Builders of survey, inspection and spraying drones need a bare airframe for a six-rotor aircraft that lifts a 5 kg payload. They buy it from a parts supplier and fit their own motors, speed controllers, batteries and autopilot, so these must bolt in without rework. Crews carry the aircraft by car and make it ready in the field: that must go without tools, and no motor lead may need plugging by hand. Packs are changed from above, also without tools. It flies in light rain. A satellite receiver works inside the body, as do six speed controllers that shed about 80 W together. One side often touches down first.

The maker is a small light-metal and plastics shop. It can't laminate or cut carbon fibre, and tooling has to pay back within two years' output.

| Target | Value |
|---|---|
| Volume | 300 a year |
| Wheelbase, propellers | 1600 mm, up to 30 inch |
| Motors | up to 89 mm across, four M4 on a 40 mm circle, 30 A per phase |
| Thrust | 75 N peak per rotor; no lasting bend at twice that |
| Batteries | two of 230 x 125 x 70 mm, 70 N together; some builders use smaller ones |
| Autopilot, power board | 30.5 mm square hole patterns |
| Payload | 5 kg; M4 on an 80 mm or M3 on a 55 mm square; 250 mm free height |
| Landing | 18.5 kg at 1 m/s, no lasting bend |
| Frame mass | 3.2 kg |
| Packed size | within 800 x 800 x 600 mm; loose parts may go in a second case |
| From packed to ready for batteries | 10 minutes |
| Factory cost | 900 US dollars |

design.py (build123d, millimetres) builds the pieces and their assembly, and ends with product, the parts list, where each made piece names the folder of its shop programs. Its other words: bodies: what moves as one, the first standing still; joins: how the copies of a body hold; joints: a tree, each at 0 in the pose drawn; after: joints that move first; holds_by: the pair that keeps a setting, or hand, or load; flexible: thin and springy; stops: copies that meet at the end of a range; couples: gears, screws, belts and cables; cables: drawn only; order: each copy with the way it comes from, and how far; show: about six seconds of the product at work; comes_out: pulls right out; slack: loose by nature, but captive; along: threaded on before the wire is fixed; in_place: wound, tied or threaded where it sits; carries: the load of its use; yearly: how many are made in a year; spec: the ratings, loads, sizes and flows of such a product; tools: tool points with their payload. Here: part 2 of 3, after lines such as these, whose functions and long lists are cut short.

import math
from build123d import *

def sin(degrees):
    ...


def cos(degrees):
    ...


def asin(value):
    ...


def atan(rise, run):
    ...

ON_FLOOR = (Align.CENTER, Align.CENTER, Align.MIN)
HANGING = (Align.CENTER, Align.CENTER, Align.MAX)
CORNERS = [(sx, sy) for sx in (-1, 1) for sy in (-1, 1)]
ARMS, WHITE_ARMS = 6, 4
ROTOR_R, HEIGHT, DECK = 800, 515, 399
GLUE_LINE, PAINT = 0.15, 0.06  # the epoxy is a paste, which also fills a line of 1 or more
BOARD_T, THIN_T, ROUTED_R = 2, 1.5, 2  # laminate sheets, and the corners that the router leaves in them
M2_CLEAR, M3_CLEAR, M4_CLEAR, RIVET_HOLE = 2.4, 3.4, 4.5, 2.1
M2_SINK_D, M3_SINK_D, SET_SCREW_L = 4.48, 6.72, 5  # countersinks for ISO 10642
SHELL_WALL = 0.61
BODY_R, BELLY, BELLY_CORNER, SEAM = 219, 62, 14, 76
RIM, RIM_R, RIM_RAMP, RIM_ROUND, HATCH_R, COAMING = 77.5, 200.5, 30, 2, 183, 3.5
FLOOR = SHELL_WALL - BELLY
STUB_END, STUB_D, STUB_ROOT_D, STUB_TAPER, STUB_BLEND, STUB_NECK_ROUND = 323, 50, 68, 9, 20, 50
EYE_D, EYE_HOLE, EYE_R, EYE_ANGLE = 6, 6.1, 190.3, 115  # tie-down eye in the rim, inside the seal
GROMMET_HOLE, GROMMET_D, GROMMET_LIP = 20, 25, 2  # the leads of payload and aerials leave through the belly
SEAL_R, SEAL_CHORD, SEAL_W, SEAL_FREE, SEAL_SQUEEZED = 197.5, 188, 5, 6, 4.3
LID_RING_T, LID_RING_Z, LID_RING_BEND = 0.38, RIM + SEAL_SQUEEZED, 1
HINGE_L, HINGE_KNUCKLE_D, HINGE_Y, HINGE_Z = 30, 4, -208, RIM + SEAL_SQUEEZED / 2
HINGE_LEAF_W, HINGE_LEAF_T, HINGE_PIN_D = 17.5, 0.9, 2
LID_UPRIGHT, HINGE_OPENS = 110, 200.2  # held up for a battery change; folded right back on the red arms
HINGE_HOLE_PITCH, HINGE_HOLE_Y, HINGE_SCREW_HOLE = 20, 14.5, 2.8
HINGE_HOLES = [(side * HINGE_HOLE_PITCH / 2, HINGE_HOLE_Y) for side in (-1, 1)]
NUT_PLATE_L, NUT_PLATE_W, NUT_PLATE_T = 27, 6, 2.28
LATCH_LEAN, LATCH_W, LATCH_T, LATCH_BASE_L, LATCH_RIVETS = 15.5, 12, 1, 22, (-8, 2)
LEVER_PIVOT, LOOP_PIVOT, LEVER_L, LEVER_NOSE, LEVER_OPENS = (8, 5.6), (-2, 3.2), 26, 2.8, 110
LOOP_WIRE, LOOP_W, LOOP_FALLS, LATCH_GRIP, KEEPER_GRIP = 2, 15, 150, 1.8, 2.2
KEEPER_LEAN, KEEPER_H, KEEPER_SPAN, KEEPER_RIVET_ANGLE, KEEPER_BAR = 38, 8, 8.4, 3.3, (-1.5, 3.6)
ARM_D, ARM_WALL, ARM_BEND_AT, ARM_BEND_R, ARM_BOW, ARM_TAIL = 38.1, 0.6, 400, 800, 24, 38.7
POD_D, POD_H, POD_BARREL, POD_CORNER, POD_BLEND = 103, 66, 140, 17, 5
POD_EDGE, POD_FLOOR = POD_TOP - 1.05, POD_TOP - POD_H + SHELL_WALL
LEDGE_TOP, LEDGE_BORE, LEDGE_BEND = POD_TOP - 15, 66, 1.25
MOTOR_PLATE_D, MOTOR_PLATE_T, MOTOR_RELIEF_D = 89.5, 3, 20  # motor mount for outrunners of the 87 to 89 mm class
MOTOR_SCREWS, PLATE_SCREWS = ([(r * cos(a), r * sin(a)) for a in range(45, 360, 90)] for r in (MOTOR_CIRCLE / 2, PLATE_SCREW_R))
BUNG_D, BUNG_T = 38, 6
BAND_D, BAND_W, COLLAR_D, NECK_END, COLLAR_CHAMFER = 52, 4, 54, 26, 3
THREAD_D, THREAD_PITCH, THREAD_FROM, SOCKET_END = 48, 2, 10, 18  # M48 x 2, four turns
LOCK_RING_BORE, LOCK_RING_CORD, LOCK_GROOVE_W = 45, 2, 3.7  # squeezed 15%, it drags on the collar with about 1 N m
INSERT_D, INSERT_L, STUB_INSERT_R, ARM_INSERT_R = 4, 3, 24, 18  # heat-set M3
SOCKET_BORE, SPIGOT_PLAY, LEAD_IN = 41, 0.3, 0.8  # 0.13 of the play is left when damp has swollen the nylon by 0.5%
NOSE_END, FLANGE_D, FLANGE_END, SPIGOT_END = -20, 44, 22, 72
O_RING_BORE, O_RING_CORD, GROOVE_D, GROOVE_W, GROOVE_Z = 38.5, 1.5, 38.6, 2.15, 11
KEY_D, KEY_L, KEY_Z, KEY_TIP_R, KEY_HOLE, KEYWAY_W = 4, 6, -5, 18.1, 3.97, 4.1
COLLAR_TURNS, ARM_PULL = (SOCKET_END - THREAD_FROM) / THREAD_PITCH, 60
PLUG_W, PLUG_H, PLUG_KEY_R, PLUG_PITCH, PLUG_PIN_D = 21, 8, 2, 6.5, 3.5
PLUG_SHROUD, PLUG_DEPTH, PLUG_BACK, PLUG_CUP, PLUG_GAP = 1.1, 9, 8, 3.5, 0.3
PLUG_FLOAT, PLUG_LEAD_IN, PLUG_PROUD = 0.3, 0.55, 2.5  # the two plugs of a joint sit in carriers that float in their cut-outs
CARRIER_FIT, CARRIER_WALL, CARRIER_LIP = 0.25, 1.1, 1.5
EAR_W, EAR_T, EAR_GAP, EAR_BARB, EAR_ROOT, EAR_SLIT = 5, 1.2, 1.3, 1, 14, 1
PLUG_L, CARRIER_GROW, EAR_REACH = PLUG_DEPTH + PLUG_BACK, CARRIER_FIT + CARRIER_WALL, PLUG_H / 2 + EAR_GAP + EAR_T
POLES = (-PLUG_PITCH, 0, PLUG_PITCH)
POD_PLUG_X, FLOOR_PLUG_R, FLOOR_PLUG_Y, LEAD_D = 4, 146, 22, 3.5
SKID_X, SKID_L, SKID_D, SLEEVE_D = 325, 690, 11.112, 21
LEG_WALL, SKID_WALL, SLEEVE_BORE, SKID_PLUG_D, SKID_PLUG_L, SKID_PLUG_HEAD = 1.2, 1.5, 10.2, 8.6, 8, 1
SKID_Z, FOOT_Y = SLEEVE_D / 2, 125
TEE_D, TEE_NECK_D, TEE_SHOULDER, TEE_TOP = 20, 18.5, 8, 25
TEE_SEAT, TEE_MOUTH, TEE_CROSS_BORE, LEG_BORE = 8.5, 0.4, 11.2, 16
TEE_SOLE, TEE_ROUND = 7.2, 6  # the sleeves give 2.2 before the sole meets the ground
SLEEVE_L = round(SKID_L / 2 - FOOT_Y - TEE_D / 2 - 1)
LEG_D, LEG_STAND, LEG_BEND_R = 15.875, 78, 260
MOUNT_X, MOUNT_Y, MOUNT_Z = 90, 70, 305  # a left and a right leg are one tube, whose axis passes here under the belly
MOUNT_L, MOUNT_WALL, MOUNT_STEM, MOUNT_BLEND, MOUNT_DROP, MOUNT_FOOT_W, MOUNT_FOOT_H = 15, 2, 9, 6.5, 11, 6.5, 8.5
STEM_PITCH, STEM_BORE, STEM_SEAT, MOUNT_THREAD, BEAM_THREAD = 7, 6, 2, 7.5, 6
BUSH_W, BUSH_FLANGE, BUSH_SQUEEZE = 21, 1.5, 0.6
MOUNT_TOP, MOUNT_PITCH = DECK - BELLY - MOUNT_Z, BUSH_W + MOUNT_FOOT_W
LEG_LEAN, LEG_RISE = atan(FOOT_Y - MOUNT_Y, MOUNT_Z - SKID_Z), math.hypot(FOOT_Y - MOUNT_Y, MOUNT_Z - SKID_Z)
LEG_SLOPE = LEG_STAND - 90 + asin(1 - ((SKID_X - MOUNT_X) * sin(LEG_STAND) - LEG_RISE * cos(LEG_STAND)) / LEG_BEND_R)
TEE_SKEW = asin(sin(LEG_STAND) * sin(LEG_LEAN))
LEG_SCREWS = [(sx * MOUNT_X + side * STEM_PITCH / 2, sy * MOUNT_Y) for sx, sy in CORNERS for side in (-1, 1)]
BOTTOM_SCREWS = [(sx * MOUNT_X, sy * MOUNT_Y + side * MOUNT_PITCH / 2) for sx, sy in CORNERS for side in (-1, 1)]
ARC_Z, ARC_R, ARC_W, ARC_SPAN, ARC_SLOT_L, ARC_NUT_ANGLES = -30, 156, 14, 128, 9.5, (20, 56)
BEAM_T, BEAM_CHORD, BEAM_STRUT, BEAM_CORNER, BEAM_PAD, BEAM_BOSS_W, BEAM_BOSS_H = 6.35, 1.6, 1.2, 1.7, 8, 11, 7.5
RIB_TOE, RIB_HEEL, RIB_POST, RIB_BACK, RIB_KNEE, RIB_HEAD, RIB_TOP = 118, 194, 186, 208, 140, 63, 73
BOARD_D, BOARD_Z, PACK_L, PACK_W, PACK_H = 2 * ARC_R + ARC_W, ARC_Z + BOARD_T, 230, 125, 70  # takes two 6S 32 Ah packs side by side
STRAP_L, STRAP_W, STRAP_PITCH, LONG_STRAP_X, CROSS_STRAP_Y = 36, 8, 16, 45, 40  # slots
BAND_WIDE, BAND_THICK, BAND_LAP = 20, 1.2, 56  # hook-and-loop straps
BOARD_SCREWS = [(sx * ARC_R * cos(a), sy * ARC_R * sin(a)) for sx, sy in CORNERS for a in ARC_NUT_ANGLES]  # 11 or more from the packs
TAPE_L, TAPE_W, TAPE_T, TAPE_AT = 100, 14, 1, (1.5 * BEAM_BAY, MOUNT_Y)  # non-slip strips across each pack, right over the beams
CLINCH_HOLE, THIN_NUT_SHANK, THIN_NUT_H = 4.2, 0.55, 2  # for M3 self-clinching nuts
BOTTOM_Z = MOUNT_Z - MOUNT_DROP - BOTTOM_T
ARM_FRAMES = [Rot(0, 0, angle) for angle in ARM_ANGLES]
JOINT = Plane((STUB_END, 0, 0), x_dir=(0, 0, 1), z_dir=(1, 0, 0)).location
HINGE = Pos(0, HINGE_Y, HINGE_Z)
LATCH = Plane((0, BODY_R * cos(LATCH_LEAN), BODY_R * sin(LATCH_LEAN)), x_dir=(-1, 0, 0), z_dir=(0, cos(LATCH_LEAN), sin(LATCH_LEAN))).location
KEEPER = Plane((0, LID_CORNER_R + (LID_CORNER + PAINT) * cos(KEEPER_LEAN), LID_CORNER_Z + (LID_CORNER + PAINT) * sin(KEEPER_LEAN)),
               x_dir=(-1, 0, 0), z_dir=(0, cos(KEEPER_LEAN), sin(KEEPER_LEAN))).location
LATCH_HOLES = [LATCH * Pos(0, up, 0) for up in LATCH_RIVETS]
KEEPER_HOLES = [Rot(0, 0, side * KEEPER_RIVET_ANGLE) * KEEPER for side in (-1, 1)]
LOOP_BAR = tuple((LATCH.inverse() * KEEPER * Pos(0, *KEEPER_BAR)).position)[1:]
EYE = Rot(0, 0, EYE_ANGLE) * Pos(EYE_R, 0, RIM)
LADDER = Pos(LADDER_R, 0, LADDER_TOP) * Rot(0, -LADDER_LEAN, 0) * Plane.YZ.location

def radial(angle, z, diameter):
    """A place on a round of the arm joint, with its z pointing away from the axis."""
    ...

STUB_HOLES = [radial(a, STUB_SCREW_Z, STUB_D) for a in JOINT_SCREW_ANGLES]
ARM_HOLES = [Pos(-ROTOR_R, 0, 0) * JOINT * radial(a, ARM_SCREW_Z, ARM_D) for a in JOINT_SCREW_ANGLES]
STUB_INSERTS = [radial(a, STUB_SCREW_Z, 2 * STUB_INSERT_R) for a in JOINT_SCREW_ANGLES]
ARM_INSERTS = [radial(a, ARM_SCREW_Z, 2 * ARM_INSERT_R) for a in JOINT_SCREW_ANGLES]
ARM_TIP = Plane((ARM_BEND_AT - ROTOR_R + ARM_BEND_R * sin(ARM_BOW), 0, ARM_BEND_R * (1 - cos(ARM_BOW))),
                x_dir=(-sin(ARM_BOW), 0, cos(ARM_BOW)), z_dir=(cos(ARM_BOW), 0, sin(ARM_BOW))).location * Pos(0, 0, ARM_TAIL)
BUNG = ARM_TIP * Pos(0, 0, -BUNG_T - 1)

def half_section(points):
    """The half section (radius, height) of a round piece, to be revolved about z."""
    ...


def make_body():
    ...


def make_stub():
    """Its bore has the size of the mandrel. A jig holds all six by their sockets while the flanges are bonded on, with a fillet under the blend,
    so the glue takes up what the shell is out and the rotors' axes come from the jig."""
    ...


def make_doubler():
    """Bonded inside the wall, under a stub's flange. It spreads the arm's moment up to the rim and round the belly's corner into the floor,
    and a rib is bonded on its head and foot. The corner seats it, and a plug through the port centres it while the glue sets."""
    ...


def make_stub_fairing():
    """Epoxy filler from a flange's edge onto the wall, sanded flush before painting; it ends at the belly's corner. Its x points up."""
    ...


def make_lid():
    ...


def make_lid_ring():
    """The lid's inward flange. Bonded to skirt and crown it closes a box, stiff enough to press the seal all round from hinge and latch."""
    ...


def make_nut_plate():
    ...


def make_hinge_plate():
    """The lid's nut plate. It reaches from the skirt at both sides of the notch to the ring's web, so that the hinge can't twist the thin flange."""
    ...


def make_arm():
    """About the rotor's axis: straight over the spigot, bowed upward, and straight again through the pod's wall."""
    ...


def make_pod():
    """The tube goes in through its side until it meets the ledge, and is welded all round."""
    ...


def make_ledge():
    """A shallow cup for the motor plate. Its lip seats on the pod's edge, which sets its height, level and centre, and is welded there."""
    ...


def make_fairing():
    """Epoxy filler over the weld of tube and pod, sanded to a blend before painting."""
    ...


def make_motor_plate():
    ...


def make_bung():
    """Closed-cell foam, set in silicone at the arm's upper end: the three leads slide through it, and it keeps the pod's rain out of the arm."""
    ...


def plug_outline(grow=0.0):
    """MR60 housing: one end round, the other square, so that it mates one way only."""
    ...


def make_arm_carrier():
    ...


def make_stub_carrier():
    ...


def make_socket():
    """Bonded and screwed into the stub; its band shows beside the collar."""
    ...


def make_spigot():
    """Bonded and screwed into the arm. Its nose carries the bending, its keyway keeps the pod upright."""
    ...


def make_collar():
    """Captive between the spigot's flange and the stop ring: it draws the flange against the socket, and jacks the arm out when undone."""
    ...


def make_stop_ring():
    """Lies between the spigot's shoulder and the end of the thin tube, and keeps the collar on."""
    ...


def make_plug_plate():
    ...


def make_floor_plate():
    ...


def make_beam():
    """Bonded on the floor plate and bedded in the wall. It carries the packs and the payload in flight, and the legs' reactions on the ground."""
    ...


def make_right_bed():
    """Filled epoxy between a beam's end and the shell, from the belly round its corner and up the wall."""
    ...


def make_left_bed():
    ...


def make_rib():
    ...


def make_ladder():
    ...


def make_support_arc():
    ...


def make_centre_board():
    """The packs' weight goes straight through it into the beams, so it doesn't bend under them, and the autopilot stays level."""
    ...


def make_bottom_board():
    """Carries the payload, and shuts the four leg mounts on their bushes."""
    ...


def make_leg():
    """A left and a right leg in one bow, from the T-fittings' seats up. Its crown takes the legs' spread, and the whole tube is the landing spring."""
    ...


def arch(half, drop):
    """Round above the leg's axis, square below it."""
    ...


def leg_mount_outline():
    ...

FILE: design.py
def make_leg_mount():
    """A saddle over the bush, on a stem; its y points up. Two screws go up its stem and through the belly into a beam, two more hold the bottom board under it."""
    with BuildPart() as mount:
        extrude(leg_mount_outline(), MOUNT_L / 2, both=True)
        with Locations([Pos(0, 0, side * STEM_PITCH / 2) * Rot(90, 0, 0) for side in (-1, 1)]):
            CounterBoreHole(M3_CLEAR / 2, STEM_BORE / 2, MOUNT_TOP - STEM_SEAT)
        with Locations([Pos(side * MOUNT_PITCH / 2, -MOUNT_DROP, 0) * Rot(90, 0, 0) for side in (-1, 1)]):
            Hole(1.5, MOUNT_THREAD)  # M3
    return mount.part


def make_bush():
    """EPDM, 60 Shore A, with its bore along x. Bonded on the leg, and squeezed in its saddle by the bottom board, it holds the leg sideways by its flanges
    but lets it rock as it springs, so that the mount takes little moment."""
    across = Plane.YZ.rotated((0, -LEG_SLOPE, 0))
    with BuildPart() as bush:
        extrude(across * arch(BUSH_W / 2, MOUNT_DROP + BUSH_SQUEEZE), MOUNT_L / 2, both=True)
        for side in (-1, 1):
            extrude(across.offset(side * (MOUNT_L + BUSH_FLANGE) / 2) * arch(BUSH_W / 2 + BUSH_FLANGE, MOUNT_DROP + BUSH_SQUEEZE), BUSH_FLANGE / 2, both=True)
        with Locations(Plane.YZ):
            Hole(LEG_BORE / 2)
    return bush.part


def make_tee():
    """Bonded to the leg, which stands along z, and clocked by the skid; a set screw at the skid's neutral axis holds it in the close cross bore."""
    r, neck, bore = TEE_D / 2, TEE_NECK_D / 2, LEG_BORE / 2
    with BuildPart() as tee:
        with BuildSketch(Plane.XZ) as section:
            Polygon((0, -TEE_SOLE), (r, -TEE_SOLE), (r, TEE_SHOULDER), (neck, TEE_SHOULDER + 2), (neck, TEE_TOP), (bore + TEE_MOUTH, TEE_TOP),
                    (bore, TEE_TOP - TEE_MOUTH), (bore, TEE_SEAT), (0, TEE_SEAT), align=None)
            fillet(section.vertices().sort_by_distance((r, -TEE_SOLE, 0))[0], TEE_ROUND)
        revolve(axis=Axis.Z)
        with Locations(Plane((0, 0, 0), z_dir=(0, cos(TEE_SKEW), sin(TEE_SKEW)))):
            Hole(TEE_CROSS_BORE / 2)
        with Locations(Plane.YZ):
            Cylinder(2, TEE_D, align=ON_FLOOR, mode=Mode.SUBTRACT)  # M4
    return tee.part


def tube(outside, bore, length):
    with BuildPart() as piece:
        with BuildSketch():
            Circle(outside / 2)
            Circle(bore / 2, mode=Mode.SUBTRACT)
        extrude(amount=length / 2, both=True)
    return piece.part


def make_skid():
    return tube(SKID_D, SKID_D - 2 * SKID_WALL, SKID_L)


def make_sleeve():
    return tube(SLEEVE_D, SLEEVE_BORE, SLEEVE_L)


# ---------------------------------------------------------------- bought parts

def hinge_leaf(side):
    """One leaf of the butt hinge, about its axis x: side -1 lies on the rim, 1 under the lid."""
    knuckle, r, face = HINGE_L / 5, HINGE_KNUCKLE_D / 2, SEAL_SQUEEZED / 2
    own = [k * knuckle for k in ((-2, 0, 2) if side < 0 else (-1, 1))]
    with BuildPart() as leaf:
        with Locations((0, r + 0.2, side * (face - HINGE_LEAF_T / 2))):
            Box(HINGE_L - 0.1, HINGE_LEAF_W - r - 0.2, HINGE_LEAF_T, align=(Align.CENTER, Align.MIN, Align.CENTER))
        for x in own:
            with BuildSketch(Plane.YZ.offset(x)):
                Circle(r)
                with Locations((r, side * (face - HINGE_LEAF_T / 2))):
                    Rectangle(2 * r, HINGE_LEAF_T)
                Circle(HINGE_PIN_D / 2 + 0.03 * (side > 0), mode=Mode.SUBTRACT)
            extrude(amount=(knuckle - 0.1) / 2, both=True)
        with Locations([Pos(x, y, side * (face - HINGE_LEAF_T)) * Rot(90 + 90 * side, 0, 0) for x, y in HINGE_HOLES]):
            CounterSinkHole(M2_CLEAR / 2, M2_SINK_D / 2, counter_sink_angle=90)
    return leaf.part


def make_rim_leaf():
    return hinge_leaf(-1)


def make_lid_leaf():
    return hinge_leaf(1)


def make_latch_base():
    inner = LATCH_W / 2 - LATCH_T - 0.1
    with BuildPart() as base:
        Box(2 * inner, LATCH_BASE_L, LATCH_T, align=ON_FLOOR)
        for x in (-inner, inner - LATCH_T):
            with BuildSketch(Plane.YZ.offset(x)):
                with Locations(LEVER_PIVOT):
                    Circle(1.7)
                    Rectangle(3.4, LEVER_PIVOT[1], align=(Align.CENTER, Align.MAX))
            extrude(amount=LATCH_T)
        with Locations((0, *LEVER_PIVOT)):
            Cylinder(LOOP_WIRE / 2, LATCH_W, rotation=(0, 90, 0))
        with Locations([(0, up, 0) for up in LATCH_RIVETS]):
            Hole(RIVET_HOLE / 2)
    return base.part


def make_latch_lever():
    """Shut, the loop's pull passes inside the lever's pivot. Open, the lever's heel meets the base."""
    up, off = LEVER_PIVOT
    back, tail = off + LEVER_NOSE, up - LEVER_L
    heel = (off - LATCH_T + LEVER_NOSE * cos(LEVER_OPENS)) / sin(LEVER_OPENS)
    with BuildPart() as lever:
        with BuildSketch(Plane.YZ):
            with Locations(LEVER_PIVOT):
                Circle(LEVER_NOSE)
            Polygon((up, off - LEVER_NOSE), (up + heel, back - LATCH_T), (up + heel, back), (tail + 6, back), (tail, back + 1.5), (tail, back + 0.5), (tail + 6, back - LATCH_T),
                    (LOOP_PIVOT[0] - 6, LATCH_T), (LOOP_PIVOT[0] + 2, LATCH_T), align=None)
            with Locations(LEVER_PIVOT, LOOP_PIVOT):
                Circle(LOOP_WIRE / 2 + 0.04, mode=Mode.SUBTRACT)
        extrude(amount=LATCH_W / 2, both=True)
        with Locations((0, 0, back - LATCH_T)):
            Box(LATCH_W - 2 * LATCH_T, 2 * LEVER_L, back, align=HANGING, mode=Mode.SUBTRACT)
    return lever.part


def make_latch_loop():
    """A wire bail: its ends turn into the lever, its bar lies in the keeper's hook."""
    half, length = LOOP_W / 2, math.dist(LOOP_PIVOT, LOOP_BAR)
    with BuildPart() as loop:
        with BuildLine() as path:
            FilletPolyline((2, 0), (half, 0), (half, length), (-half, length), (-half, 0), (-2, 0), radius=1.3)
        with BuildSketch(Plane(path.line @ 0, z_dir=path.line % 0)):
            Circle(LOOP_WIRE / 2)
        sweep(path=path.line)
    return loop.part


def make_keeper():
    """A plate bedded on the lid's shoulder, with a hook that opens upward."""
    up, off = KEEPER_BAR
    inner = LOOP_WIRE / 2
    spindle = Axis.Z.located(KEEPER.inverse())
    with BuildPart() as keeper:
        with BuildSketch(Plane.YZ) as plate:
            Rectangle(KEEPER_H, LATCH_T, align=(Align.CENTER, Align.MIN))
        revolve(plate.sketch.rotate(spindle, -KEEPER_SPAN / 2), spindle, KEEPER_SPAN)
        with BuildSketch(Plane.YZ):
            with Locations(KEEPER_BAR):
                Circle(inner + LATCH_T)
            with Locations((up - inner - LATCH_T, LATCH_T / 2)):
                Rectangle(LATCH_T + inner, off - LATCH_T / 2, align=Align.MIN)
            with Locations(KEEPER_BAR):
                Circle(inner, mode=Mode.SUBTRACT)
                Rectangle(KEEPER_H, KEEPER_H, align=(Align.MIN, Align.CENTER), mode=Mode.SUBTRACT)
            with Locations((up, off + inner)):
                Rectangle(1, LATCH_T, align=Align.MIN)
        extrude(amount=3, both=True)
        with Locations([KEEPER.inverse() * hole for hole in KEEPER_HOLES]):
            Hole(RIVET_HOLE / 2, 2 * LATCH_T)
    return keeper.part


def d_shape(grow):
    """The seal's run, round the rim and straight across inside the hinge."""
    with BuildSketch() as shape:
        Circle(SEAL_R + grow)
        split(bisect_by=Plane.XZ.offset(SEAL_CHORD + grow), keep=Keep.BOTTOM)
    return shape.sketch


def make_seal():
    with BuildPart() as seal:
        extrude(d_shape(SEAL_W / 2) - d_shape(-SEAL_W / 2), SEAL_FREE)
    return seal.part


def make_eye():
    r = EYE_D / 2
    with BuildPart() as eye:
        revolve(half_section([(r - 0.5, -3), (r, -3), (r, 0), (r + 1.5, 0), (r + 1, 0.6), (r - 0.5, 0.6)]), Axis.Z)
    return eye.part


def make_grommet():
    """Blind: its skin is pierced for the leads that the buyer lays."""
    groove, lip, bore = GROMMET_HOLE / 2, GROMMET_D / 2, GROMMET_HOLE / 2 - GROMMET_LIP
    with BuildPart() as grommet:
        revolve(half_section([(0, 0), (bore, 0), (bore, -GROMMET_LIP), (lip - 1, -GROMMET_LIP), (lip, 0), (groove, 0), (groove, SHELL_WALL), (groove + 1, SHELL_WALL),
                              (groove - 0.5, SHELL_WALL + GROMMET_LIP), (bore, SHELL_WALL + GROMMET_LIP), (bore, SHELL_WALL), (0, SHELL_WALL)]), Axis.Z)
    return grommet.part


def make_tape():
    with BuildPart() as tape:
        Box(TAPE_L, TAPE_W, TAPE_T, align=ON_FLOOR)
    return tape.part


def make_strap(span, layer):
    """As it lies shut round the packs and under the board, whose underside is z = 0; layer 1 crosses over layer 0."""
    low, high = -layer * BAND_THICK, THIN_T + TAPE_T + PACK_H + layer * BAND_THICK
    with BuildPart() as strap:
        with BuildSketch(Plane.XZ):
            with Locations((0, (low + high) / 2)):
                RectangleRounded(span + 2 * BAND_THICK, high - low + 2 * BAND_THICK, 2 * BAND_THICK)
                RectangleRounded(span, high - low, BAND_THICK, mode=Mode.SUBTRACT)
            with Locations((0, high + BAND_THICK)):
                Rectangle(BAND_LAP, BAND_THICK, align=(Align.CENTER, Align.MIN))
        extrude(amount=BAND_WIDE / 2, both=True)
    return strap.part


def make_male_plug():
    """Mouth at z = 0, three gilt pins in a shroud, solder cups behind."""
    with BuildPart() as plug:
        extrude(plug_outline(), PLUG_L)
        extrude(plug_outline(-PLUG_SHROUD), PLUG_DEPTH, mode=Mode.SUBTRACT)
        chamfer(plug.faces().filter_by(Plane.XY).group_by(Axis.Z)[0].sort_by(SortBy.AREA)[-1].inner_wires()[0].edges(), PLUG_LEAD_IN)
        with Locations([(0, y, 2.5) for y in POLES]):
            Cylinder(PLUG_PIN_D / 2, PLUG_L + PLUG_CUP - 2.5, align=ON_FLOOR)
    return plug.part


def make_female_plug():
    """Shoulder at z = 0, three gilt sockets in a nose, solder cups behind."""
    nose = plug_outline(-PLUG_SHROUD - 0.15)
    with BuildPart() as plug:
        extrude(plug_outline(), -PLUG_BACK)
        extrude(nose, PLUG_DEPTH - 0.5)
        chamfer(plug.faces().sort_by(Axis.Z)[-1].edges(), PLUG_LEAD_IN)
        with Locations([(0, y, 0) for y in POLES]):
            Cylinder(PLUG_PIN_D / 2, PLUG_BACK + PLUG_CUP, align=HANGING)
            Cylinder(PLUG_PIN_D / 2 + 0.02, PLUG_DEPTH, align=ON_FLOOR, mode=Mode.SUBTRACT)
    return plug.part


def make_insert():
    with BuildPart() as insert:
        Cylinder(INSERT_D / 2, INSERT_L, align=HANGING)
        Hole(1.5)  # M3
    return insert.part


def make_skid_plug():
    with BuildPart() as plug:
        Cylinder(SKID_D / 2, SKID_PLUG_HEAD, align=ON_FLOOR)
        fillet(plug.edges().sort_by(Axis.Z)[-1], 0.8 * SKID_PLUG_HEAD)
        Cylinder(SKID_PLUG_D / 2, SKID_PLUG_L, align=HANGING)
        chamfer(plug.edges().sort_by(Axis.Z)[0], LEAD_IN)
    return plug.part


def make_button_screw(d, length):
    """ISO 7380."""
    head, high, tip = 0.95 * d, 0.55 * d, 0.12 * d
    with BuildPart() as screw:
        with BuildSketch(Plane.XZ):
            with BuildLine():
                Polyline((0.39 * d, high), (0, high), (0, -length), (d / 2 - tip, -length), (d / 2, tip - length), (d / 2, 0), (head, 0), (head, 0.08 * d))
                RadiusArc((0.39 * d, high), (head, 0.08 * d), d)
            make_face()
        revolve(axis=Axis.Z)
        with BuildSketch(Plane.XY.offset(high)):
            RegularPolygon(0.32 * d, 6, major_radius=False)
        extrude(amount=-0.35 * d, mode=Mode.SUBTRACT)
    return screw.part


def make_sunk_screw(d, length):
    """ISO 10642."""
    head, tip = 1.12 * d, 0.1 * d
    with BuildPart() as screw:
        revolve(half_section([(0, -length), (d / 2 - tip, -length), (d / 2, tip - length), (d / 2, d / 2 - head), (head, 0), (0, 0)]), Axis.Z)
        with BuildSketch():
            RegularPolygon(d / 3, 6, major_radius=False)
        extrude(amount=-0.37 * d, mode=Mode.SUBTRACT)
    return screw.part


def make_set_screw():
    """ISO 4026 M4 x 5."""
    with BuildPart() as screw:
        Cylinder(2, SET_SCREW_L, align=HANGING)
        chamfer(screw.edges().sort_by(Axis.Z)[0], 0.48)
        with BuildSketch():
            RegularPolygon(1, 6, major_radius=False)
        extrude(amount=-2, mode=Mode.SUBTRACT)
    return screw.part


def make_cap_screw(length):
    """ISO 4762 M3."""
    with BuildPart() as screw:
        Cylinder(1.5, length, align=HANGING)
        chamfer(screw.edges().sort_by(Axis.Z)[0], 0.36)
        Cylinder(2.75, 3, align=ON_FLOOR)
        with BuildSketch(Plane.XY.offset(3)):
            RegularPolygon(1.25, 6, major_radius=False)
        extrude(amount=-1.3, mode=Mode.SUBTRACT)
    return screw.part


def make_clinch_nut(shank=0.9, high=1.5):
    with BuildPart() as nut:
        revolve(half_section([(1.5, -shank), (CLINCH_HOLE / 2, -shank), (CLINCH_HOLE / 2, 0), (3.15, 0), (3.15, high), (1.5, high)]), Axis.Z)
    return nut.part


def make_rivet(grip):
    with BuildPart() as rivet:
        revolve(half_section([(0, -grip - 1.2), (1.1, -grip - 0.9), (1.75, -grip), (1, -grip), (1, 0), (1.75, 0), (1.1, 0.9), (0, 1.2)]), Axis.Z)
    return rivet.part


def make_pin(d, length):
    with BuildPart() as pin:
        Cylinder(d / 2, length, align=ON_FLOOR)
        chamfer(pin.edges().filter_by(GeomType.CIRCLE), d / 10)
    return pin.part


def make_o_ring(bore, cord):
    with BuildPart() as ring:
        Torus((bore + cord) / 2, cord / 2)
    return ring.part


# ---------------------------------------------------------------- where the copies stand

ON_DECK = Pos(0, 0, DECK)
FLIP = Rot(180, 0, 0)
arms = [ON_DECK * frame for frame in ARM_FRAMES]
arm_joints = [arm * JOINT for arm in arms]
pods = [arm * Pos(ROTOR_R, 0, 0) for arm in arms]
ladders = [arm * Rot(0, 0, 180 / ARMS) for arm in arms]
hinge, latch = ON_DECK * HINGE, ON_DECK * LATCH
loop_lean = atan(LOOP_BAR[1] - LOOP_PIVOT[1], LOOP_BAR[0] - LOOP_PIVOT[0])
legs = [Pos(0, side * FOOT_Y, SKID_Z) * Rot(side * LEG_LEAN, 0, 0) for side in (-1, 1)]
mounts = [Pos(sx * MOUNT_X, sy * MOUNT_Y, MOUNT_Z) * Rot(0, 0, 90 - 90 * sx) for sx, sy in CORNERS]
sides = [ON_DECK * Rot(0, 0, angle) for angle in (180, 0)]


def direction(place, local):
    return list((place * Pos(*local)).position - place.position)


def tee_place(sx, sy):
    shin = Vector(direction(legs[sy > 0], (-sx * cos(LEG_STAND), 0, sin(LEG_STAND))))
    return Plane((sx * SKID_X, sy * FOOT_Y, SKID_Z), x_dir=Vector(0, -sy, 0).cross(shin), z_dir=shin).location


tees = [tee_place(*corner) for corner in CORNERS]

if __name__ == "__main__":
    arm, socket, spigot, collar, plug_plate, motor_plate = make_arm(), make_socket(), make_spigot(), make_collar(), make_plug_plate(), make_motor_plate()
    beam, left_bed, right_bed = make_beam(), make_left_bed(), make_right_bed()
    doubler, rib, ladder, support_arc, tape = make_doubler(), make_rib(), make_ladder(), make_support_arc(), make_tape()
    leg, leg_mount, bush, tee, skid, sleeve = make_leg(), make_leg_mount(), make_bush(), make_tee(), make_skid(), make_sleeve()
    stub, stub_fairing, pod, ledge, fairing, stop_ring = make_stub(), make_stub_fairing(), make_pod(), make_ledge(), make_fairing(), make_stop_ring()
    bung, skid_plug, insert, key = make_bung(), make_skid_plug(), make_insert(), make_pin(KEY_D, KEY_L)

    male, female, arm_carrier, stub_carrier = make_male_plug(), make_female_plug(), make_arm_carrier(), make_stub_carrier()
    long_strap, cross_strap = make_strap(PACK_L, 0), make_strap(2 * PACK_W, 1)
    o_ring, lock_ring = make_o_ring(O_RING_BORE, O_RING_CORD), make_o_ring(LOCK_RING_BORE, LOCK_RING_CORD)
    m3x4, m3x6, m3x8, cap_screw = make_button_screw(3, 4), make_button_screw(3, 6), make_button_screw(3, 8), make_cap_screw(8)
    sunk_m3, sunk_m2, set_screw, clinch_nut = make_sunk_screw(3, 6), make_sunk_screw(2, 4), make_set_screw(), make_clinch_nut()
    thin_nut = make_clinch_nut(THIN_NUT_SHANK, THIN_NUT_H)
    latch_rivet, keeper_rivet = make_rivet(LATCH_GRIP), make_rivet(KEEPER_GRIP)
    outward = Plane((0, 0, 0), x_dir=(0, 0, 1), z_dir=(1, 0, 0)).location
    sleeve_y = (SKID_L - SLEEVE_L) / 2
    screw_seat = SEAL_SQUEEZED / 2 - HINGE_LEAF_T
    assembly = Compound(children=[
        ON_DECK * make_body(),  # Body-1
        *[place * doubler for place in arms],  # Doubler
        *[place * stub for place in arm_joints],  # Stub
        *[place * stub_fairing for place in arm_joints],  # Stub fairing
        ON_DECK * Pos(0, 0, -BELLY) * make_grommet(),  # Grommet-1
        ON_DECK * Pos(0, 0, FLOOR + GLUE_LINE) * make_floor_plate(),  # Floor plate-1
        *[place * Pos(0, MOUNT_Y + BEAM_T / 2, 0) * Rot(90, 0, 0) * beam for place in sides],  # Beam
        *[place * left_bed for place in sides],  # Left bed
        *[place * right_bed for place in sides],  # Right bed
        *[place * Rot(90, 0, 0) * Pos(0, 0, -THIN_T / 2) * rib for place in arms],  # Rib
        *[place * LADDER * ladder for place in ladders],  # Ladder
        *[place * Pos(0, 0, ARC_Z) * support_arc for place in sides],  # Support arc
        *[ON_DECK * Pos(x, y, ARC_Z) * FLIP * clinch_nut for x, y in BOARD_SCREWS],  # Clinch nut
        ON_DECK * Pos(0, 0, BOARD_Z) * make_centre_board(),  # Centre board-1
        *[ON_DECK * Pos(x, y, BOARD_Z + THIN_T) * m3x6 for x, y in BOARD_SCREWS],  # Board screw
        *[ON_DECK * Pos(sx * TAPE_AT[0], sy * TAPE_AT[1], BOARD_Z + THIN_T) * tape for sx, sy in CORNERS],  # Battery tape
        *[ON_DECK * Pos(side * LONG_STRAP_X, 0, BOARD_Z) * Rot(0, 0, 90) * long_strap for side in (-1, 1)],  # Long strap
        *[ON_DECK * Pos(0, side * CROSS_STRAP_Y, BOARD_Z) * cross_strap for side in (-1, 1)],  # Cross strap
        *[place * Pos(FLOOR_PLUG_R, FLOOR_PLUG_Y, FLOOR + PLUG_H / 2) * outward * male for place in arms],  # Controller plug
        *[place * socket for place in arm_joints],  # Socket
        *[place * radial(0, KEY_Z, 2 * KEY_TIP_R) * key for place in arm_joints],  # Key pin
        *[place * seat * insert for place in arm_joints for seat in STUB_INSERTS],  # Stub insert
        *[place * Pos(0, 0, THREAD_FROM - LOCK_GROOVE_W / 2) * lock_ring for place in arm_joints],  # Lock ring
        *[place * Pos(0, 0, NOSE_END - PLUG_GAP) * Rot(0, 180, 0) * stub_carrier for place in arm_joints],  # Stub carrier
        *[place * Pos(0, 0, NOSE_END - PLUG_GAP) * female for place in arm_joints],  # Stub plug
        *[place * hole * m3x4 for place in arm_joints for hole in STUB_HOLES],  # Stub screw
        *[place * arm for place in pods[:WHITE_ARMS]],  # White arm
        *[place * arm for place in pods[WHITE_ARMS:]],  # Red arm
        *[place * pod for place in pods[:WHITE_ARMS]],  # White pod
        *[place * pod for place in pods[WHITE_ARMS:]],  # Red pod
        *[place * ledge for place in pods[:WHITE_ARMS]],  # White ledge
        *[place * ledge for place in pods[WHITE_ARMS:]],  # Red ledge
        *[place * fairing for place in pods[:WHITE_ARMS]],  # White fairing
        *[place * fairing for place in pods[WHITE_ARMS:]],  # Red fairing
        *[place * spigot for place in arm_joints],  # Spigot
        *[place * seat * insert for place in arm_joints for seat in ARM_INSERTS],  # Arm insert
        *[place * collar for place in arm_joints],  # Collar
        *[place * Pos(0, 0, NECK_END) * stop_ring for place in arm_joints],  # Stop ring
        *[place * Pos(0, 0, GROOVE_Z + GROOVE_W / 2) * o_ring for place in arm_joints],  # O-ring
        *[place * Pos(0, 0, NOSE_END + PLUG_PROUD) * plug_plate for place in arm_joints],  # Plug plate
        *[place * Pos(0, 0, NOSE_END) * arm_carrier for place in arm_joints],  # Arm carrier
        *[place * Pos(0, 0, NOSE_END) * male for place in arm_joints],  # Arm plug
        *[place * hole * m3x4 for place in pods for hole in ARM_HOLES],  # Arm screw
        *[place * Pos(POD_PLUG_X, 0, POD_FLOOR + PLUG_H / 2) * outward * female for place in pods],  # Motor plug
        *[place * BUNG * bung for place in pods],  # Bung
        *[place * Pos(x, y, LEDGE_TOP - SHELL_WALL) * FLIP * thin_nut for place in pods for x, y in PLATE_SCREWS],  # Ledge nut
        *[place * Pos(0, 0, LEDGE_TOP) * motor_plate for place in pods],  # Motor plate
        *[place * Pos(x, y, LEDGE_TOP + MOTOR_PLATE_T) * sunk_m3 for place in pods for x, y in PLATE_SCREWS],  # Plate screw
        *[place * leg for place in legs],  # Leg
        *[place * Plane.YZ.location * leg_mount for place in mounts],  # Leg mount
        *[place * Rot(0, LEG_SLOPE, 0) * bush for place in mounts],  # Bush
        *[place * tee for place in tees],  # Tee
        *[place * radial(0, 0, SKID_D + 2 * SET_SCREW_L) * set_screw for place in tees],  # Set screw
        *[Pos(side * SKID_X, 0, SKID_Z) * Rot(90, 0, 0) * skid for side in (-1, 1)],  # Skid
        *[Pos(sx * SKID_X, sy * SKID_L / 2, SKID_Z) * Rot(-90 * sy, 0, 0) * skid_plug for sx, sy in CORNERS],  # Skid plug
        *[Pos(side * SKID_X, -sleeve_y, SKID_Z) * Rot(90, 0, 0) * sleeve for side in (-1, 1)],  # Red sleeve
        *[Pos(side * SKID_X, sleeve_y, SKID_Z) * Rot(90, 0, 0) * sleeve for side in (-1, 1)],  # Black sleeve
        Pos(0, 0, BOTTOM_Z) * make_bottom_board(),  # Bottom board-1
        *[Pos(x, y, BOTTOM_Z) * FLIP * m3x8 for x, y in BOTTOM_SCREWS],  # Bottom screw
        *[ON_DECK * Pos(x, y, -BELLY - STEM_SEAT) * FLIP * cap_screw for x, y in LEG_SCREWS],  # Leg screw
        ON_DECK * EYE * make_eye(),  # Eye-1
        ON_DECK * Pos(0, 0, RIM) * make_seal(),  # Seal-1
        ON_DECK * make_lid(),  # Lid-1
        ON_DECK * make_lid_ring(),  # Lid ring-1
        ON_DECK * Pos(0, HINGE_Y + HINGE_HOLE_Y, RIM - SHELL_WALL - NUT_PLATE_T) * make_nut_plate(),  # Nut plate-1
        ON_DECK * Pos(0, HINGE_Y + HINGE_HOLE_Y, LID_RING_Z + LID_RING_T) * make_hinge_plate(),  # Hinge plate-1
        hinge * make_rim_leaf(),  # Rim leaf-1
        hinge * make_lid_leaf(),  # Lid leaf-1
        hinge * Pos(HINGE_L / 2, 0, 0) * outward * make_rivet(HINGE_L),  # Hinge pin-1
        *[hinge * Pos(x, y, side * screw_seat) * Rot(90 + 90 * side, 0, 0) * sunk_m2 for side in (-1, 1) for x, y in HINGE_HOLES],  # Hinge screw
        latch * make_latch_base(),  # Latch base-1
        latch * make_latch_lever(),  # Latch lever-1
        latch * Pos(0, *LOOP_PIVOT) * Rot(loop_lean, 0, 0) * make_latch_loop(),  # Latch loop-1
        *[ON_DECK * hole * Pos(0, 0, LATCH_T) * latch_rivet for hole in LATCH_HOLES],  # Latch rivet
        ON_DECK * KEEPER * make_keeper(),  # Keeper-1
        *[ON_DECK * hole * Pos(0, 0, LATCH_T) * keeper_rivet for hole in KEEPER_HOLES],  # Keeper rivet
    ])


# ---------------------------------------------------------------- the product

def some(name, first, last=None):
    return [f"{name}-{n}" for n in range(first, (last or first) + 1)]


def four(name, n):
    """The four copies that belong to arm n."""
    return some(name, 4 * n - 3, 4 * n)


def painted(name, n):
    """Arm n's copy of a piece that is white or red."""
    return f"White {name}-{n}" if n <= WHITE_ARMS else f"Red {name}-{n - WHITE_ARMS}"


def at(place, *local):
    return list((place * Pos(*local)).position)


def put(copies, way, travel):
    return {"put": copies, "from": list(way), "travel": travel}


def one_by_one(copies, places, travel):
    return [put([copy], direction(place, (0, 0, 1)), travel) for copy, place in zip(copies, places)]


def made(folder, material, finish, **more):
    return {"folder": folder, "material": material, "finish": finish, **more}


def thread(male, d, pitch, start, end):
    return {"male": male, "d": d, "pitch": pitch, "from": list(start), "to": list(end)}


def lead(body, place, points):
    """A silicone lead through (x, y, z, climb) points of an arm's frame."""
    return {"d": LEAD_D, "finish": "black rubber", "through": [[body, at(place, x, y, z), direction(place, (cos(climb), 0, sin(climb)))] for x, y, z, climb in points]}


def arm_lead(n, y):
    start, end = STUB_END + NOSE_END + PLUG_L + PLUG_CUP, ROTOR_R + POD_PLUG_X - PLUG_BACK - PLUG_CUP
    bow = [(ARM_BEND_AT + (ARM_BEND_R + sag) * sin(a), y, ARM_BEND_R - (ARM_BEND_R + sag) * cos(a), a) for a, sag in ((0, 0), (8, 6), (16, 6))]
    held = [(*at(Pos(ROTOR_R, 0, 0) * BUNG, 0, -y, z), ARM_BOW) for z in (-2, BUNG_T + 1)]
    return lead(f"arm {n}", arms[n - 1], [(start, y, 0, 0), *bow, *held, (end - 14, y, POD_FLOOR + 20, -80), (end, y, POD_FLOOR + PLUG_H / 2, 0)])


def stub_lead(n, y):
    start, end = FLOOR_PLUG_R + PLUG_L + PLUG_CUP, STUB_END + NOSE_END - PLUG_GAP - PLUG_BACK - PLUG_CUP
    return lead("frame", arms[n - 1], [(start, FLOOR_PLUG_Y + y, FLOOR + PLUG_H / 2, 0), (RIB_HEEL, FLOOR_PLUG_Y - 4 + y, ARC_Z, 65),
                                       (BODY_R, FLOOR_PLUG_Y - 9 + y, 0, 0), (end - CARRIER_LIP - EAR_ROOT, y, 0, 0), (end, y, 0, 0)])


def loop_angle(lever):
    """How far the loop turns on the lever, so that its bar rises straight out of the hook."""
    up, off = (q - p for q, p in zip(LOOP_PIVOT, LEVER_PIVOT))
    pivot_off = LEVER_PIVOT[1] - up * sin(lever) + off * cos(lever)
    return round(lever + asin((LOOP_BAR[1] - pivot_off) / math.dist(LOOP_PIVOT, LOOP_BAR)) - loop_lean, 1)


UP, DOWN = (0, 0, 1), (0, 0, -1)
EACH = range(1, ARMS + 1)
CARBON, NYLON, DARK_INSIDE, ANODISED = "#1e1f22 plastic", "#141414 plastic", "#2b2d31 paint", "black anodised aluminium"
HINGE_NAME = "brass butt hinge 30 x 38 for a 2 mm pin"
LATCH_NAME = "stainless draw latch 12 x 50 with a wire loop"
MALE = {"bought": "MR60 three-pole plug, male, 3.5 mm gilt pins, 30 A, 60 A peak", "material": "PA6", "finish": "yellow plastic", "grams": 3.5}
FEMALE = {"bought": "MR60 three-pole plug, female, 3.5 mm gilt sockets, 30 A, 60 A peak", "material": "PA6", "finish": "yellow plastic", "grams": 3.5}
STRAP = {"bought": f"back-to-back hook-and-loop strap {BAND_WIDE} x 750", "material": "fabric", "finish": "black rubber", "grams": 5.5}
FILLER = {"bought": "epoxy resin, filled for fairing", "material": "resin"}
BEDDING = {"bought": "toughened epoxy resin, filled for bonding", "material": "resin", "finish": "dark grey plastic"}
ALLOY, HARD_ALLOY, WHITE, RED = "aluminium 6061-T6", "aluminium 7075-T6", "white paint", "#c8090d paint"
BEAM_PIVOT, BEAM_SWING_AXIS, BEAM_SWING, BEAM_DRAW = (-210, MOUNT_Y, -25), (0, -4, -3), 32, (60, -22, 30)  # a beam's way out through the hatch
UNLATCHED = {"latch": LEVER_OPENS, "loop": LOOP_FALLS}


def plug_steps(end, n, way, travel):
    """A plug is bonded into its carrier, which then snaps into its panel from the front."""
    return [{"group": f"{end.lower()} plug {n}", "steps": [{"put": [f"{end} carrier-{n}"]}, put([f"{end} plug-{n}"], way, PLUG_L + PLUG_CUP + 5)]},
            put([f"@{end.lower()} plug {n}"], way, travel)]


def stub_steps(n):
    place = arm_joints[n - 1]
    out = direction(place, UP)
    return [{"group": f"socket {n}", "steps": [{"put": [f"Socket-{n}"]}, put([f"Key pin-{n}"], UP, 10),
                                                *one_by_one(four("Stub insert", n), [place * seat for seat in STUB_INSERTS], 6)]},
            {"group": f"stub {n}", "steps": [{"put": [f"Stub-{n}"]}, put([f"@socket {n}"], out, 45), *one_by_one(four("Stub screw", n), [place * hole for hole in STUB_HOLES], 10)]},
            put([f"@stub {n}"], out, 20),
            {"put": [f"Stub fairing-{n}"], "in_place": "poured"}]


def beam_steps(n):
    """Longer than the hatch is wide, a beam goes in end first and swings down onto its tie. The mounts' screws clamp it there while the glue sets."""
    side = sides[n - 1]
    swing = {"at": at(side, *BEAM_PIVOT), "axis": direction(side, Vector(BEAM_SWING_AXIS).normalized()), "angle": BEAM_SWING}
    return [{"put": [f"Beam-{n}"], "turn": swing, "path": [direction(side, BEAM_DRAW), [0, 0, BELLY + RIM]]},
            *(step for k in (n, n + 2) for step in (put([f"Leg mount-{k}"], DOWN, 20), put(some("Leg screw", 2 * k - 1, 2 * k), DOWN, MOUNT_TOP + MOUNT_DROP + 10))),
            *({"put": [f"{name}-{n}"], "in_place": "poured"} for name in ("Left bed", "Right bed"))]


def arm_steps(n):
    place, pod = arm_joints[n - 1], pods[n - 1]
    out, inward = direction(place, UP), direction(place, DOWN)
    bend = {"at": at(pod, ARM_BEND_AT - ROTOR_R, 0, ARM_BEND_R), "axis": direction(pod, (0, 1, 0)), "angle": ARM_BOW + 2}
    nuts = [{"put": [copy], "path": [[0, 0, -3], direction(pod, (-x / 3, -y / 3, 0)), [0, 0, 30]]} for copy, (x, y) in zip(four("Ledge nut", n), PLATE_SCREWS)]
    return [{"group": f"spigot {n}", "steps": [{"put": [f"Spigot-{n}"]}, *one_by_one(four("Arm insert", n), [place * seat for seat in ARM_INSERTS], 6),
                                                put([f"O-ring-{n}"], inward, 40), put([f"Plug plate-{n}"], inward, 10),
                                                put([f"Collar-{n}"], out, 75), put([f"Stop ring-{n}"], out, 55)]},
            {"group": f"pod {n}", "steps": [{"put": [painted("pod", n)]}, put([painted("ledge", n)], UP, 20)]},
            {"group": f"arm {n}", "steps": [{"put": [painted("arm", n)]}, put([f"@pod {n}"], direction(pod * ARM_TIP, UP), ARM_TAIL),
                                             {"put": [painted("fairing", n)], "in_place": "poured"}, *nuts,
                                             {"put": [f"Bung-{n}"], "turn": bend, "path": [direction(pod, (-70, 0, 0))]},
                                             put([f"@spigot {n}"], inward, 55),
                                             *one_by_one(four("Arm screw", n), [pod * hole for hole in ARM_HOLES], 10),
                                             *plug_steps("Arm", n, inward, 30), put([f"Motor plug-{n}"], UP, POD_H),
                                             put([f"Motor plate-{n}"], UP, 20), put(four("Plate screw", n), UP, 25)]},
            put([f"@arm {n}"], out, ARM_PULL)]


def skid_steps(side):
    """The skid goes through both tees before their glue sets."""
    feet = (2 * side - 1, 2 * side)
    steps = [*(put([f"Tee-{n}"], direction(tees[n - 1], DOWN), 25) for n in feet), put([f"Skid-{side}"], (0, -1, 0), SKID_L)]
    for n, sleeve_name in zip(feet, ("Red sleeve", "Black sleeve")):
        end = (0, CORNERS[n - 1][1], 0)
        steps += [put([f"Set screw-{n}"], direction(tees[n - 1], (1, 0, 0)), 10),
                  put([f"{sleeve_name}-{side}"], end, SLEEVE_L + 5), put([f"Skid plug-{n}"], end, SKID_PLUG_L + 5)]
    return steps


def through_hatch(copy, *moves):
    """Down through the hatch, then outward under the rim; the moves lead from its place inward."""
    return {"put": [copy], "path": [*moves, [0, 0, BELLY + RIM + 10]]}


product = {
    "name": "Heavy-lift hexacopter frame",
    "yearly": 300,
    "pieces": {
        "Body": made("body", ALLOY, WHITE, inside=DARK_INSIDE),
        "Doubler": made("doubler", ALLOY, ANODISED),
        "Stub": made("stub", ALLOY, WHITE),
        "Stub fairing": {**FILLER, "finish": WHITE},
        "Lid": made("lid", "PC", WHITE),
        "White arm": made("arm", ALLOY, WHITE),
        "Red arm": made("arm", ALLOY, RED),
        "White pod": made("pod", ALLOY, WHITE, inside=DARK_INSIDE),
        "Red pod": made("pod", ALLOY, RED, inside=DARK_INSIDE),
        "White ledge": made("ledge", ALLOY, WHITE, inside=DARK_INSIDE),
        "Red ledge": made("ledge", ALLOY, RED, inside=DARK_INSIDE),
        "White fairing": {**FILLER, "finish": WHITE},
        "Red fairing": {**FILLER, "finish": RED},
        "Stop ring": made("stop_ring", ALLOY, "black paint"),
        "Socket": made("socket", "PA6-GF30", NYLON, threads=[thread(True, THREAD_D, THREAD_PITCH, (0, 0, SOCKET_END), (0, 0, THREAD_FROM))]),
        "Spigot": made("spigot", "PA6-GF30", NYLON),
        "Collar": made("collar", "PA6-GF30", NYLON, threads=[thread(False, THREAD_D, THREAD_PITCH, (0, 0, THREAD_FROM), (0, 0, SOCKET_END))]),
        "Plug plate": made("plug_plate", "phenolic laminate", CARBON),
        "Arm carrier": made("arm_carrier", "PC", NYLON),
        "Stub carrier": made("stub_carrier", "PC", NYLON),
        "Motor plate": made("motor_plate", "phenolic laminate", CARBON),
        "Bung": made("bung", "foam", "black rubber"),
        "Floor plate": made("floor_plate", ALLOY, ANODISED),
        "Beam": made("beam", HARD_ALLOY, ANODISED),
        "Left bed": BEDDING, "Right bed": BEDDING,
        "Rib": made("rib", "phenolic laminate", CARBON),
        "Ladder": made("ladder", "phenolic laminate", CARBON),
        "Support arc": made("support_arc", "phenolic laminate", CARBON),
        "Centre board": made("centre_board", "phenolic laminate", CARBON),
        "Bottom board": made("bottom_board", HARD_ALLOY, ANODISED),
        "Lid ring": made("lid_ring", "aluminium 5052-H32", "#8fae9c paint"),
        "Nut plate": made("nut_plate", ALLOY, "aluminium"),
        "Hinge plate": made("hinge_plate", ALLOY, "aluminium"),
        "Leg": made("leg", HARD_ALLOY, "black paint"),
        "Leg mount": made("leg_mount", ALLOY, "aluminium"),
        "Bush": made("bush", "rubber EPDM", "black rubber"),
        "Tee": made("tee", ALLOY, "aluminium"),
        "Skid": made("skid", HARD_ALLOY, "black paint"),
        "Red sleeve": made("sleeve", "foam", "#a5121a rubber"),
        "Black sleeve": made("sleeve", "foam", "black rubber"),
        "Rim leaf": {"bought": HINGE_NAME, "material": "brass C260", "finish": "brass"},
        "Lid leaf": {"bought": HINGE_NAME, "material": "brass C260", "finish": "brass"},
        # A long rivet is the hinge's pin: its tail is peened over the last knuckle once the lid is on
        "Hinge pin": {"bought": f"RIVET {HINGE_PIN_D}x{HINGE_L}", "material": "brass C260", "finish": "brass"},
        "Latch base": {"bought": LATCH_NAME, "material": "stainless steel 304", "finish": "stainless steel"},
        "Latch lever": {"bought": LATCH_NAME, "material": "stainless steel 304", "finish": "stainless steel"},
        "Latch loop": {"bought": LATCH_NAME, "material": "stainless spring steel 301", "finish": "stainless steel", "flexible": True},
        "Keeper": {"bought": "stainless keeper for the draw latch", "material": "stainless steel 304", "finish": "stainless steel"},
        "Eye": {"bought": "brass eyelet 6 x 3", "material": "brass C260", "finish": "brass"},
        "Seal": {"bought": f"soft self-adhesive EPDM foam strip {SEAL_W} x {SEAL_FREE}, 20 kPa at a third, butt-joined", "material": "foam", "finish": "light grey rubber"},
        "Battery tape": {"bought": f"non-slip foam tape {TAPE_L} x {TAPE_W} x {TAPE_T}, adhesive on one side", "material": "foam", "finish": "dark grey rubber"},
        "Long strap": STRAP, "Cross strap": STRAP,
        "Grommet": {"bought": f"blind grommet for a {GROMMET_HOLE} mm hole", "material": "rubber EPDM", "finish": "black rubber"},
        "Controller plug": MALE, "Arm plug": MALE, "Stub plug": FEMALE, "Motor plug": FEMALE,
        "Skid plug": {"bought": "soft push-in plug for 11 mm tube", "material": "TPE", "finish": "black rubber"},
        "O-ring": {"bought": f"ORING {O_RING_BORE}x{O_RING_CORD}"},
        "Lock ring": {"bought": f"ORING {LOCK_RING_BORE}x{LOCK_RING_CORD}"},
        "Key pin": {"bought": f"half-knurled pin {KEY_D} x {KEY_L}", "material": "stainless steel 304", "finish": "stainless steel"},
        "Stub insert": {"bought": f"INSERT M3x{INSERT_L}"},
        "Arm insert": {"bought": f"INSERT M3x{INSERT_L}"},
        # Every screw goes in with a thread-locker that is safe on plastics and seals it; stub and arm screws only once the bond under them has cured.
        "Stub screw": {"bought": "ISO7380 M3x4", "finish": "blackened steel"},
        "Arm screw": {"bought": "ISO7380 M3x4", "finish": "blackened steel"},
        "Board screw": {"bought": "ISO7380 M3x6", "finish": "blackened steel"},
        "Plate screw": {"bought": "ISO10642 M3x6", "finish": "blackened steel"},
        "Hinge screw": {"bought": "ISO10642 M2x4"},
        "Set screw": {"bought": f"ISO4026 M4x{SET_SCREW_L}"},
        "Leg screw": {"bought": "ISO4762 M3x8"},
        "Bottom screw": {"bought": "ISO7380 M3x8"},
        # Laminate takes the broaching kind of press-in nut, with a knurled shank
        "Clinch nut": {"bought": "CLINCH M3"},
        "Ledge nut": {"bought": "self-clinching nut M3 for sheet from 0.6 mm", "material": "stainless steel 304", "finish": "stainless steel",
                      "threads": [thread(False, 3, 0.5, (0, 0, -THIN_NUT_SHANK), (0, 0, THIN_NUT_H))]},
        "Latch rivet": {"bought": f"RIVET 2x{LATCH_GRIP}"},
        "Keeper rivet": {"bought": f"RIVET 2x{KEEPER_GRIP}"},
    },
    "bodies": {
        "frame": ["Body-1"],
        "lid": ["Lid-1", "Lid ring-1", "Hinge plate-1", "Lid leaf-1", *some("Hinge screw", 3, 4), "Keeper-1", *some("Keeper rivet", 1, 2)],
        "lever": ["Latch lever-1"],
        "bail": ["Latch loop-1"],
        **{f"arm {n}": [*(painted(name, n) for name in ("arm", "pod", "ledge", "fairing")),
                        *(f"{name}-{n}" for name in ("Spigot", "Stop ring", "O-ring", "Plug plate", "Arm carrier", "Arm plug", "Motor plug", "Bung", "Motor plate")),
                        *(copy for name in ("Arm insert", "Arm screw", "Ledge nut", "Plate screw") for copy in four(name, n))] for n in EACH},
        **{f"collar {n}": [f"Collar-{n}"] for n in EACH},
    },
    # The arms' welds are pulsed TIG, made in a jig; the weldments are solution-treated and aged to T6 after them. What is bonded is etched and primed first: toughened epoxy,
    # but an elastic polyurethane between lid and ring, cyanoacrylate in the bushes, and a silicone that peels under the loose plugs.
    "joins": [
        *(join for n in EACH for join in ([painted("pod", n), painted("arm", n), "weld"], [painted("ledge", n), painted("pod", n), "weld"])),
        ["Grommet-1", "Body-1", "snap"],
        *([copy, "Centre board-1", "tie"] for name in ("Long strap", "Cross strap") for copy in some(name, 1, 2)),
        *([copy, "Body-1", "glue"] for copy in ["Floor plate-1", "Eye-1", "Seal-1", "Nut plate-1"]),
        *([f"{name}-{n}", "Body-1", "glue"] for name in ("Doubler", "Stub", "Stub fairing", "Rib", "Ladder", "Controller plug") for n in EACH),
        *([f"Beam-{n}", "Floor plate-1", "glue"] for n in (1, 2)),
        *([f"{name}-{n}", other, "glue"] for name in ("Left bed", "Right bed") for n in (1, 2) for other in (f"Beam-{n}", "Body-1")),
        *([f"Rib-{n}", other, "glue"] for n in EACH for other in ("Floor plate-1", f"Doubler-{n}")),
        *([f"Rib-{n}", f"Support arc-{1 if n in (3, 4, 5) else 2}", "glue"] for n in EACH),
        *([arc, beam, "glue"] for arc in some("Support arc", 1, 2) for beam in some("Beam", 1, 2)),
        *([copy, f"Support arc-{n}", "press"] for n in (1, 2) for copy in four("Clinch nut", n)),
        *([copy, "Centre board-1", "glue"] for copy in some("Battery tape", 1, 4)),
        *(join for n in EACH for join in (
            [f"Socket-{n}", f"Stub-{n}", "glue"], [f"Key pin-{n}", f"Socket-{n}", "press"], [f"Stub carrier-{n}", f"Socket-{n}", "snap"],
            [f"Stub plug-{n}", f"Stub carrier-{n}", "glue"], [f"Arm plug-{n}", f"Arm carrier-{n}", "glue"],
            [f"Spigot-{n}", painted("arm", n), "glue"], [f"Plug plate-{n}", f"Spigot-{n}", "glue"], [f"Arm carrier-{n}", f"Plug plate-{n}", "snap"],
            [f"Motor plug-{n}", painted("pod", n), "glue"], [f"Bung-{n}", painted("arm", n), "glue"], [painted("fairing", n), painted("pod", n), "glue"],
            *([copy, painted("ledge", n), "press"] for copy in four("Ledge nut", n)))),
        # The inserts are melted in
        *([copy, f"{host}-{n}", "press"] for name, host in (("Stub insert", "Socket"), ("Arm insert", "Spigot")) for n in EACH for copy in four(name, n)),
        *([f"Skid plug-{n}", f"Skid-{(n + 1) // 2}", "press"] for n in range(1, 5)),
        *([f"Leg-{2 - n % 2}", f"{name}-{n}", "glue"] for name in ("Tee", "Bush") for n in range(1, 5)),
        *([f"{name}-{n}", f"Skid-{n}", "press"] for name in ("Red sleeve", "Black sleeve") for n in (1, 2)),
        ["Lid ring-1", "Lid-1", "glue"], ["Hinge plate-1", "Lid ring-1", "glue"],
    ],
    "joints": [
        {"name": "lid", "type": "hinge", "on": "frame", "moves": "lid", "at": at(hinge, 0, 0, 0), "axis": [1, 0, 0], "range": [0, HINGE_OPENS],
         "after": UNLATCHED, "holds_by": "hand"},
        {"name": "latch", "type": "hinge", "on": "frame", "moves": "lever", "at": at(latch, 0, *LEVER_PIVOT), "axis": [1, 0, 0], "range": [0, LEVER_OPENS],
         "after": {"loop": LOOP_FALLS}, "holds_by": ["Latch loop-1", "Keeper-1"]},
        {"name": "loop", "type": "hinge", "on": "lever", "moves": "bail", "at": at(latch, 0, *LOOP_PIVOT), "axis": [-1, 0, 0], "slack": True},
        *({"name": f"arm {n}", "type": "slide", "on": "frame", "moves": f"arm {n}", "at": at(place, 0, 0, 0), "axis": direction(place, UP),
           "range": [0, ARM_PULL], "comes_out": True} for n, place in zip(EACH, arm_joints)),
        *({"name": f"collar {n}", "type": "hinge", "on": f"arm {n}", "moves": f"collar {n}", "at": at(place, 0, 0, FLANGE_END), "axis": direction(place, UP),
           "holds_by": [f"Lock ring-{n}", f"Collar-{n}"]} for n, place in zip(EACH, arm_joints)),
    ],
    "couples": [{"follows": f"arm {n}", "drive": f"collar {n}", "ratio": THREAD_PITCH / 360, "between": [f"Socket-{n}", f"Collar-{n}"]} for n in EACH],
    "stops": [
        {"joint": "lid", "at": HINGE_OPENS, "between": ["Lid-1", "Red arm-1"]},
        *({"joint": f"arm {n}", "at": 0, "between": [f"Spigot-{n}", f"Socket-{n}"]} for n in EACH),
    ],
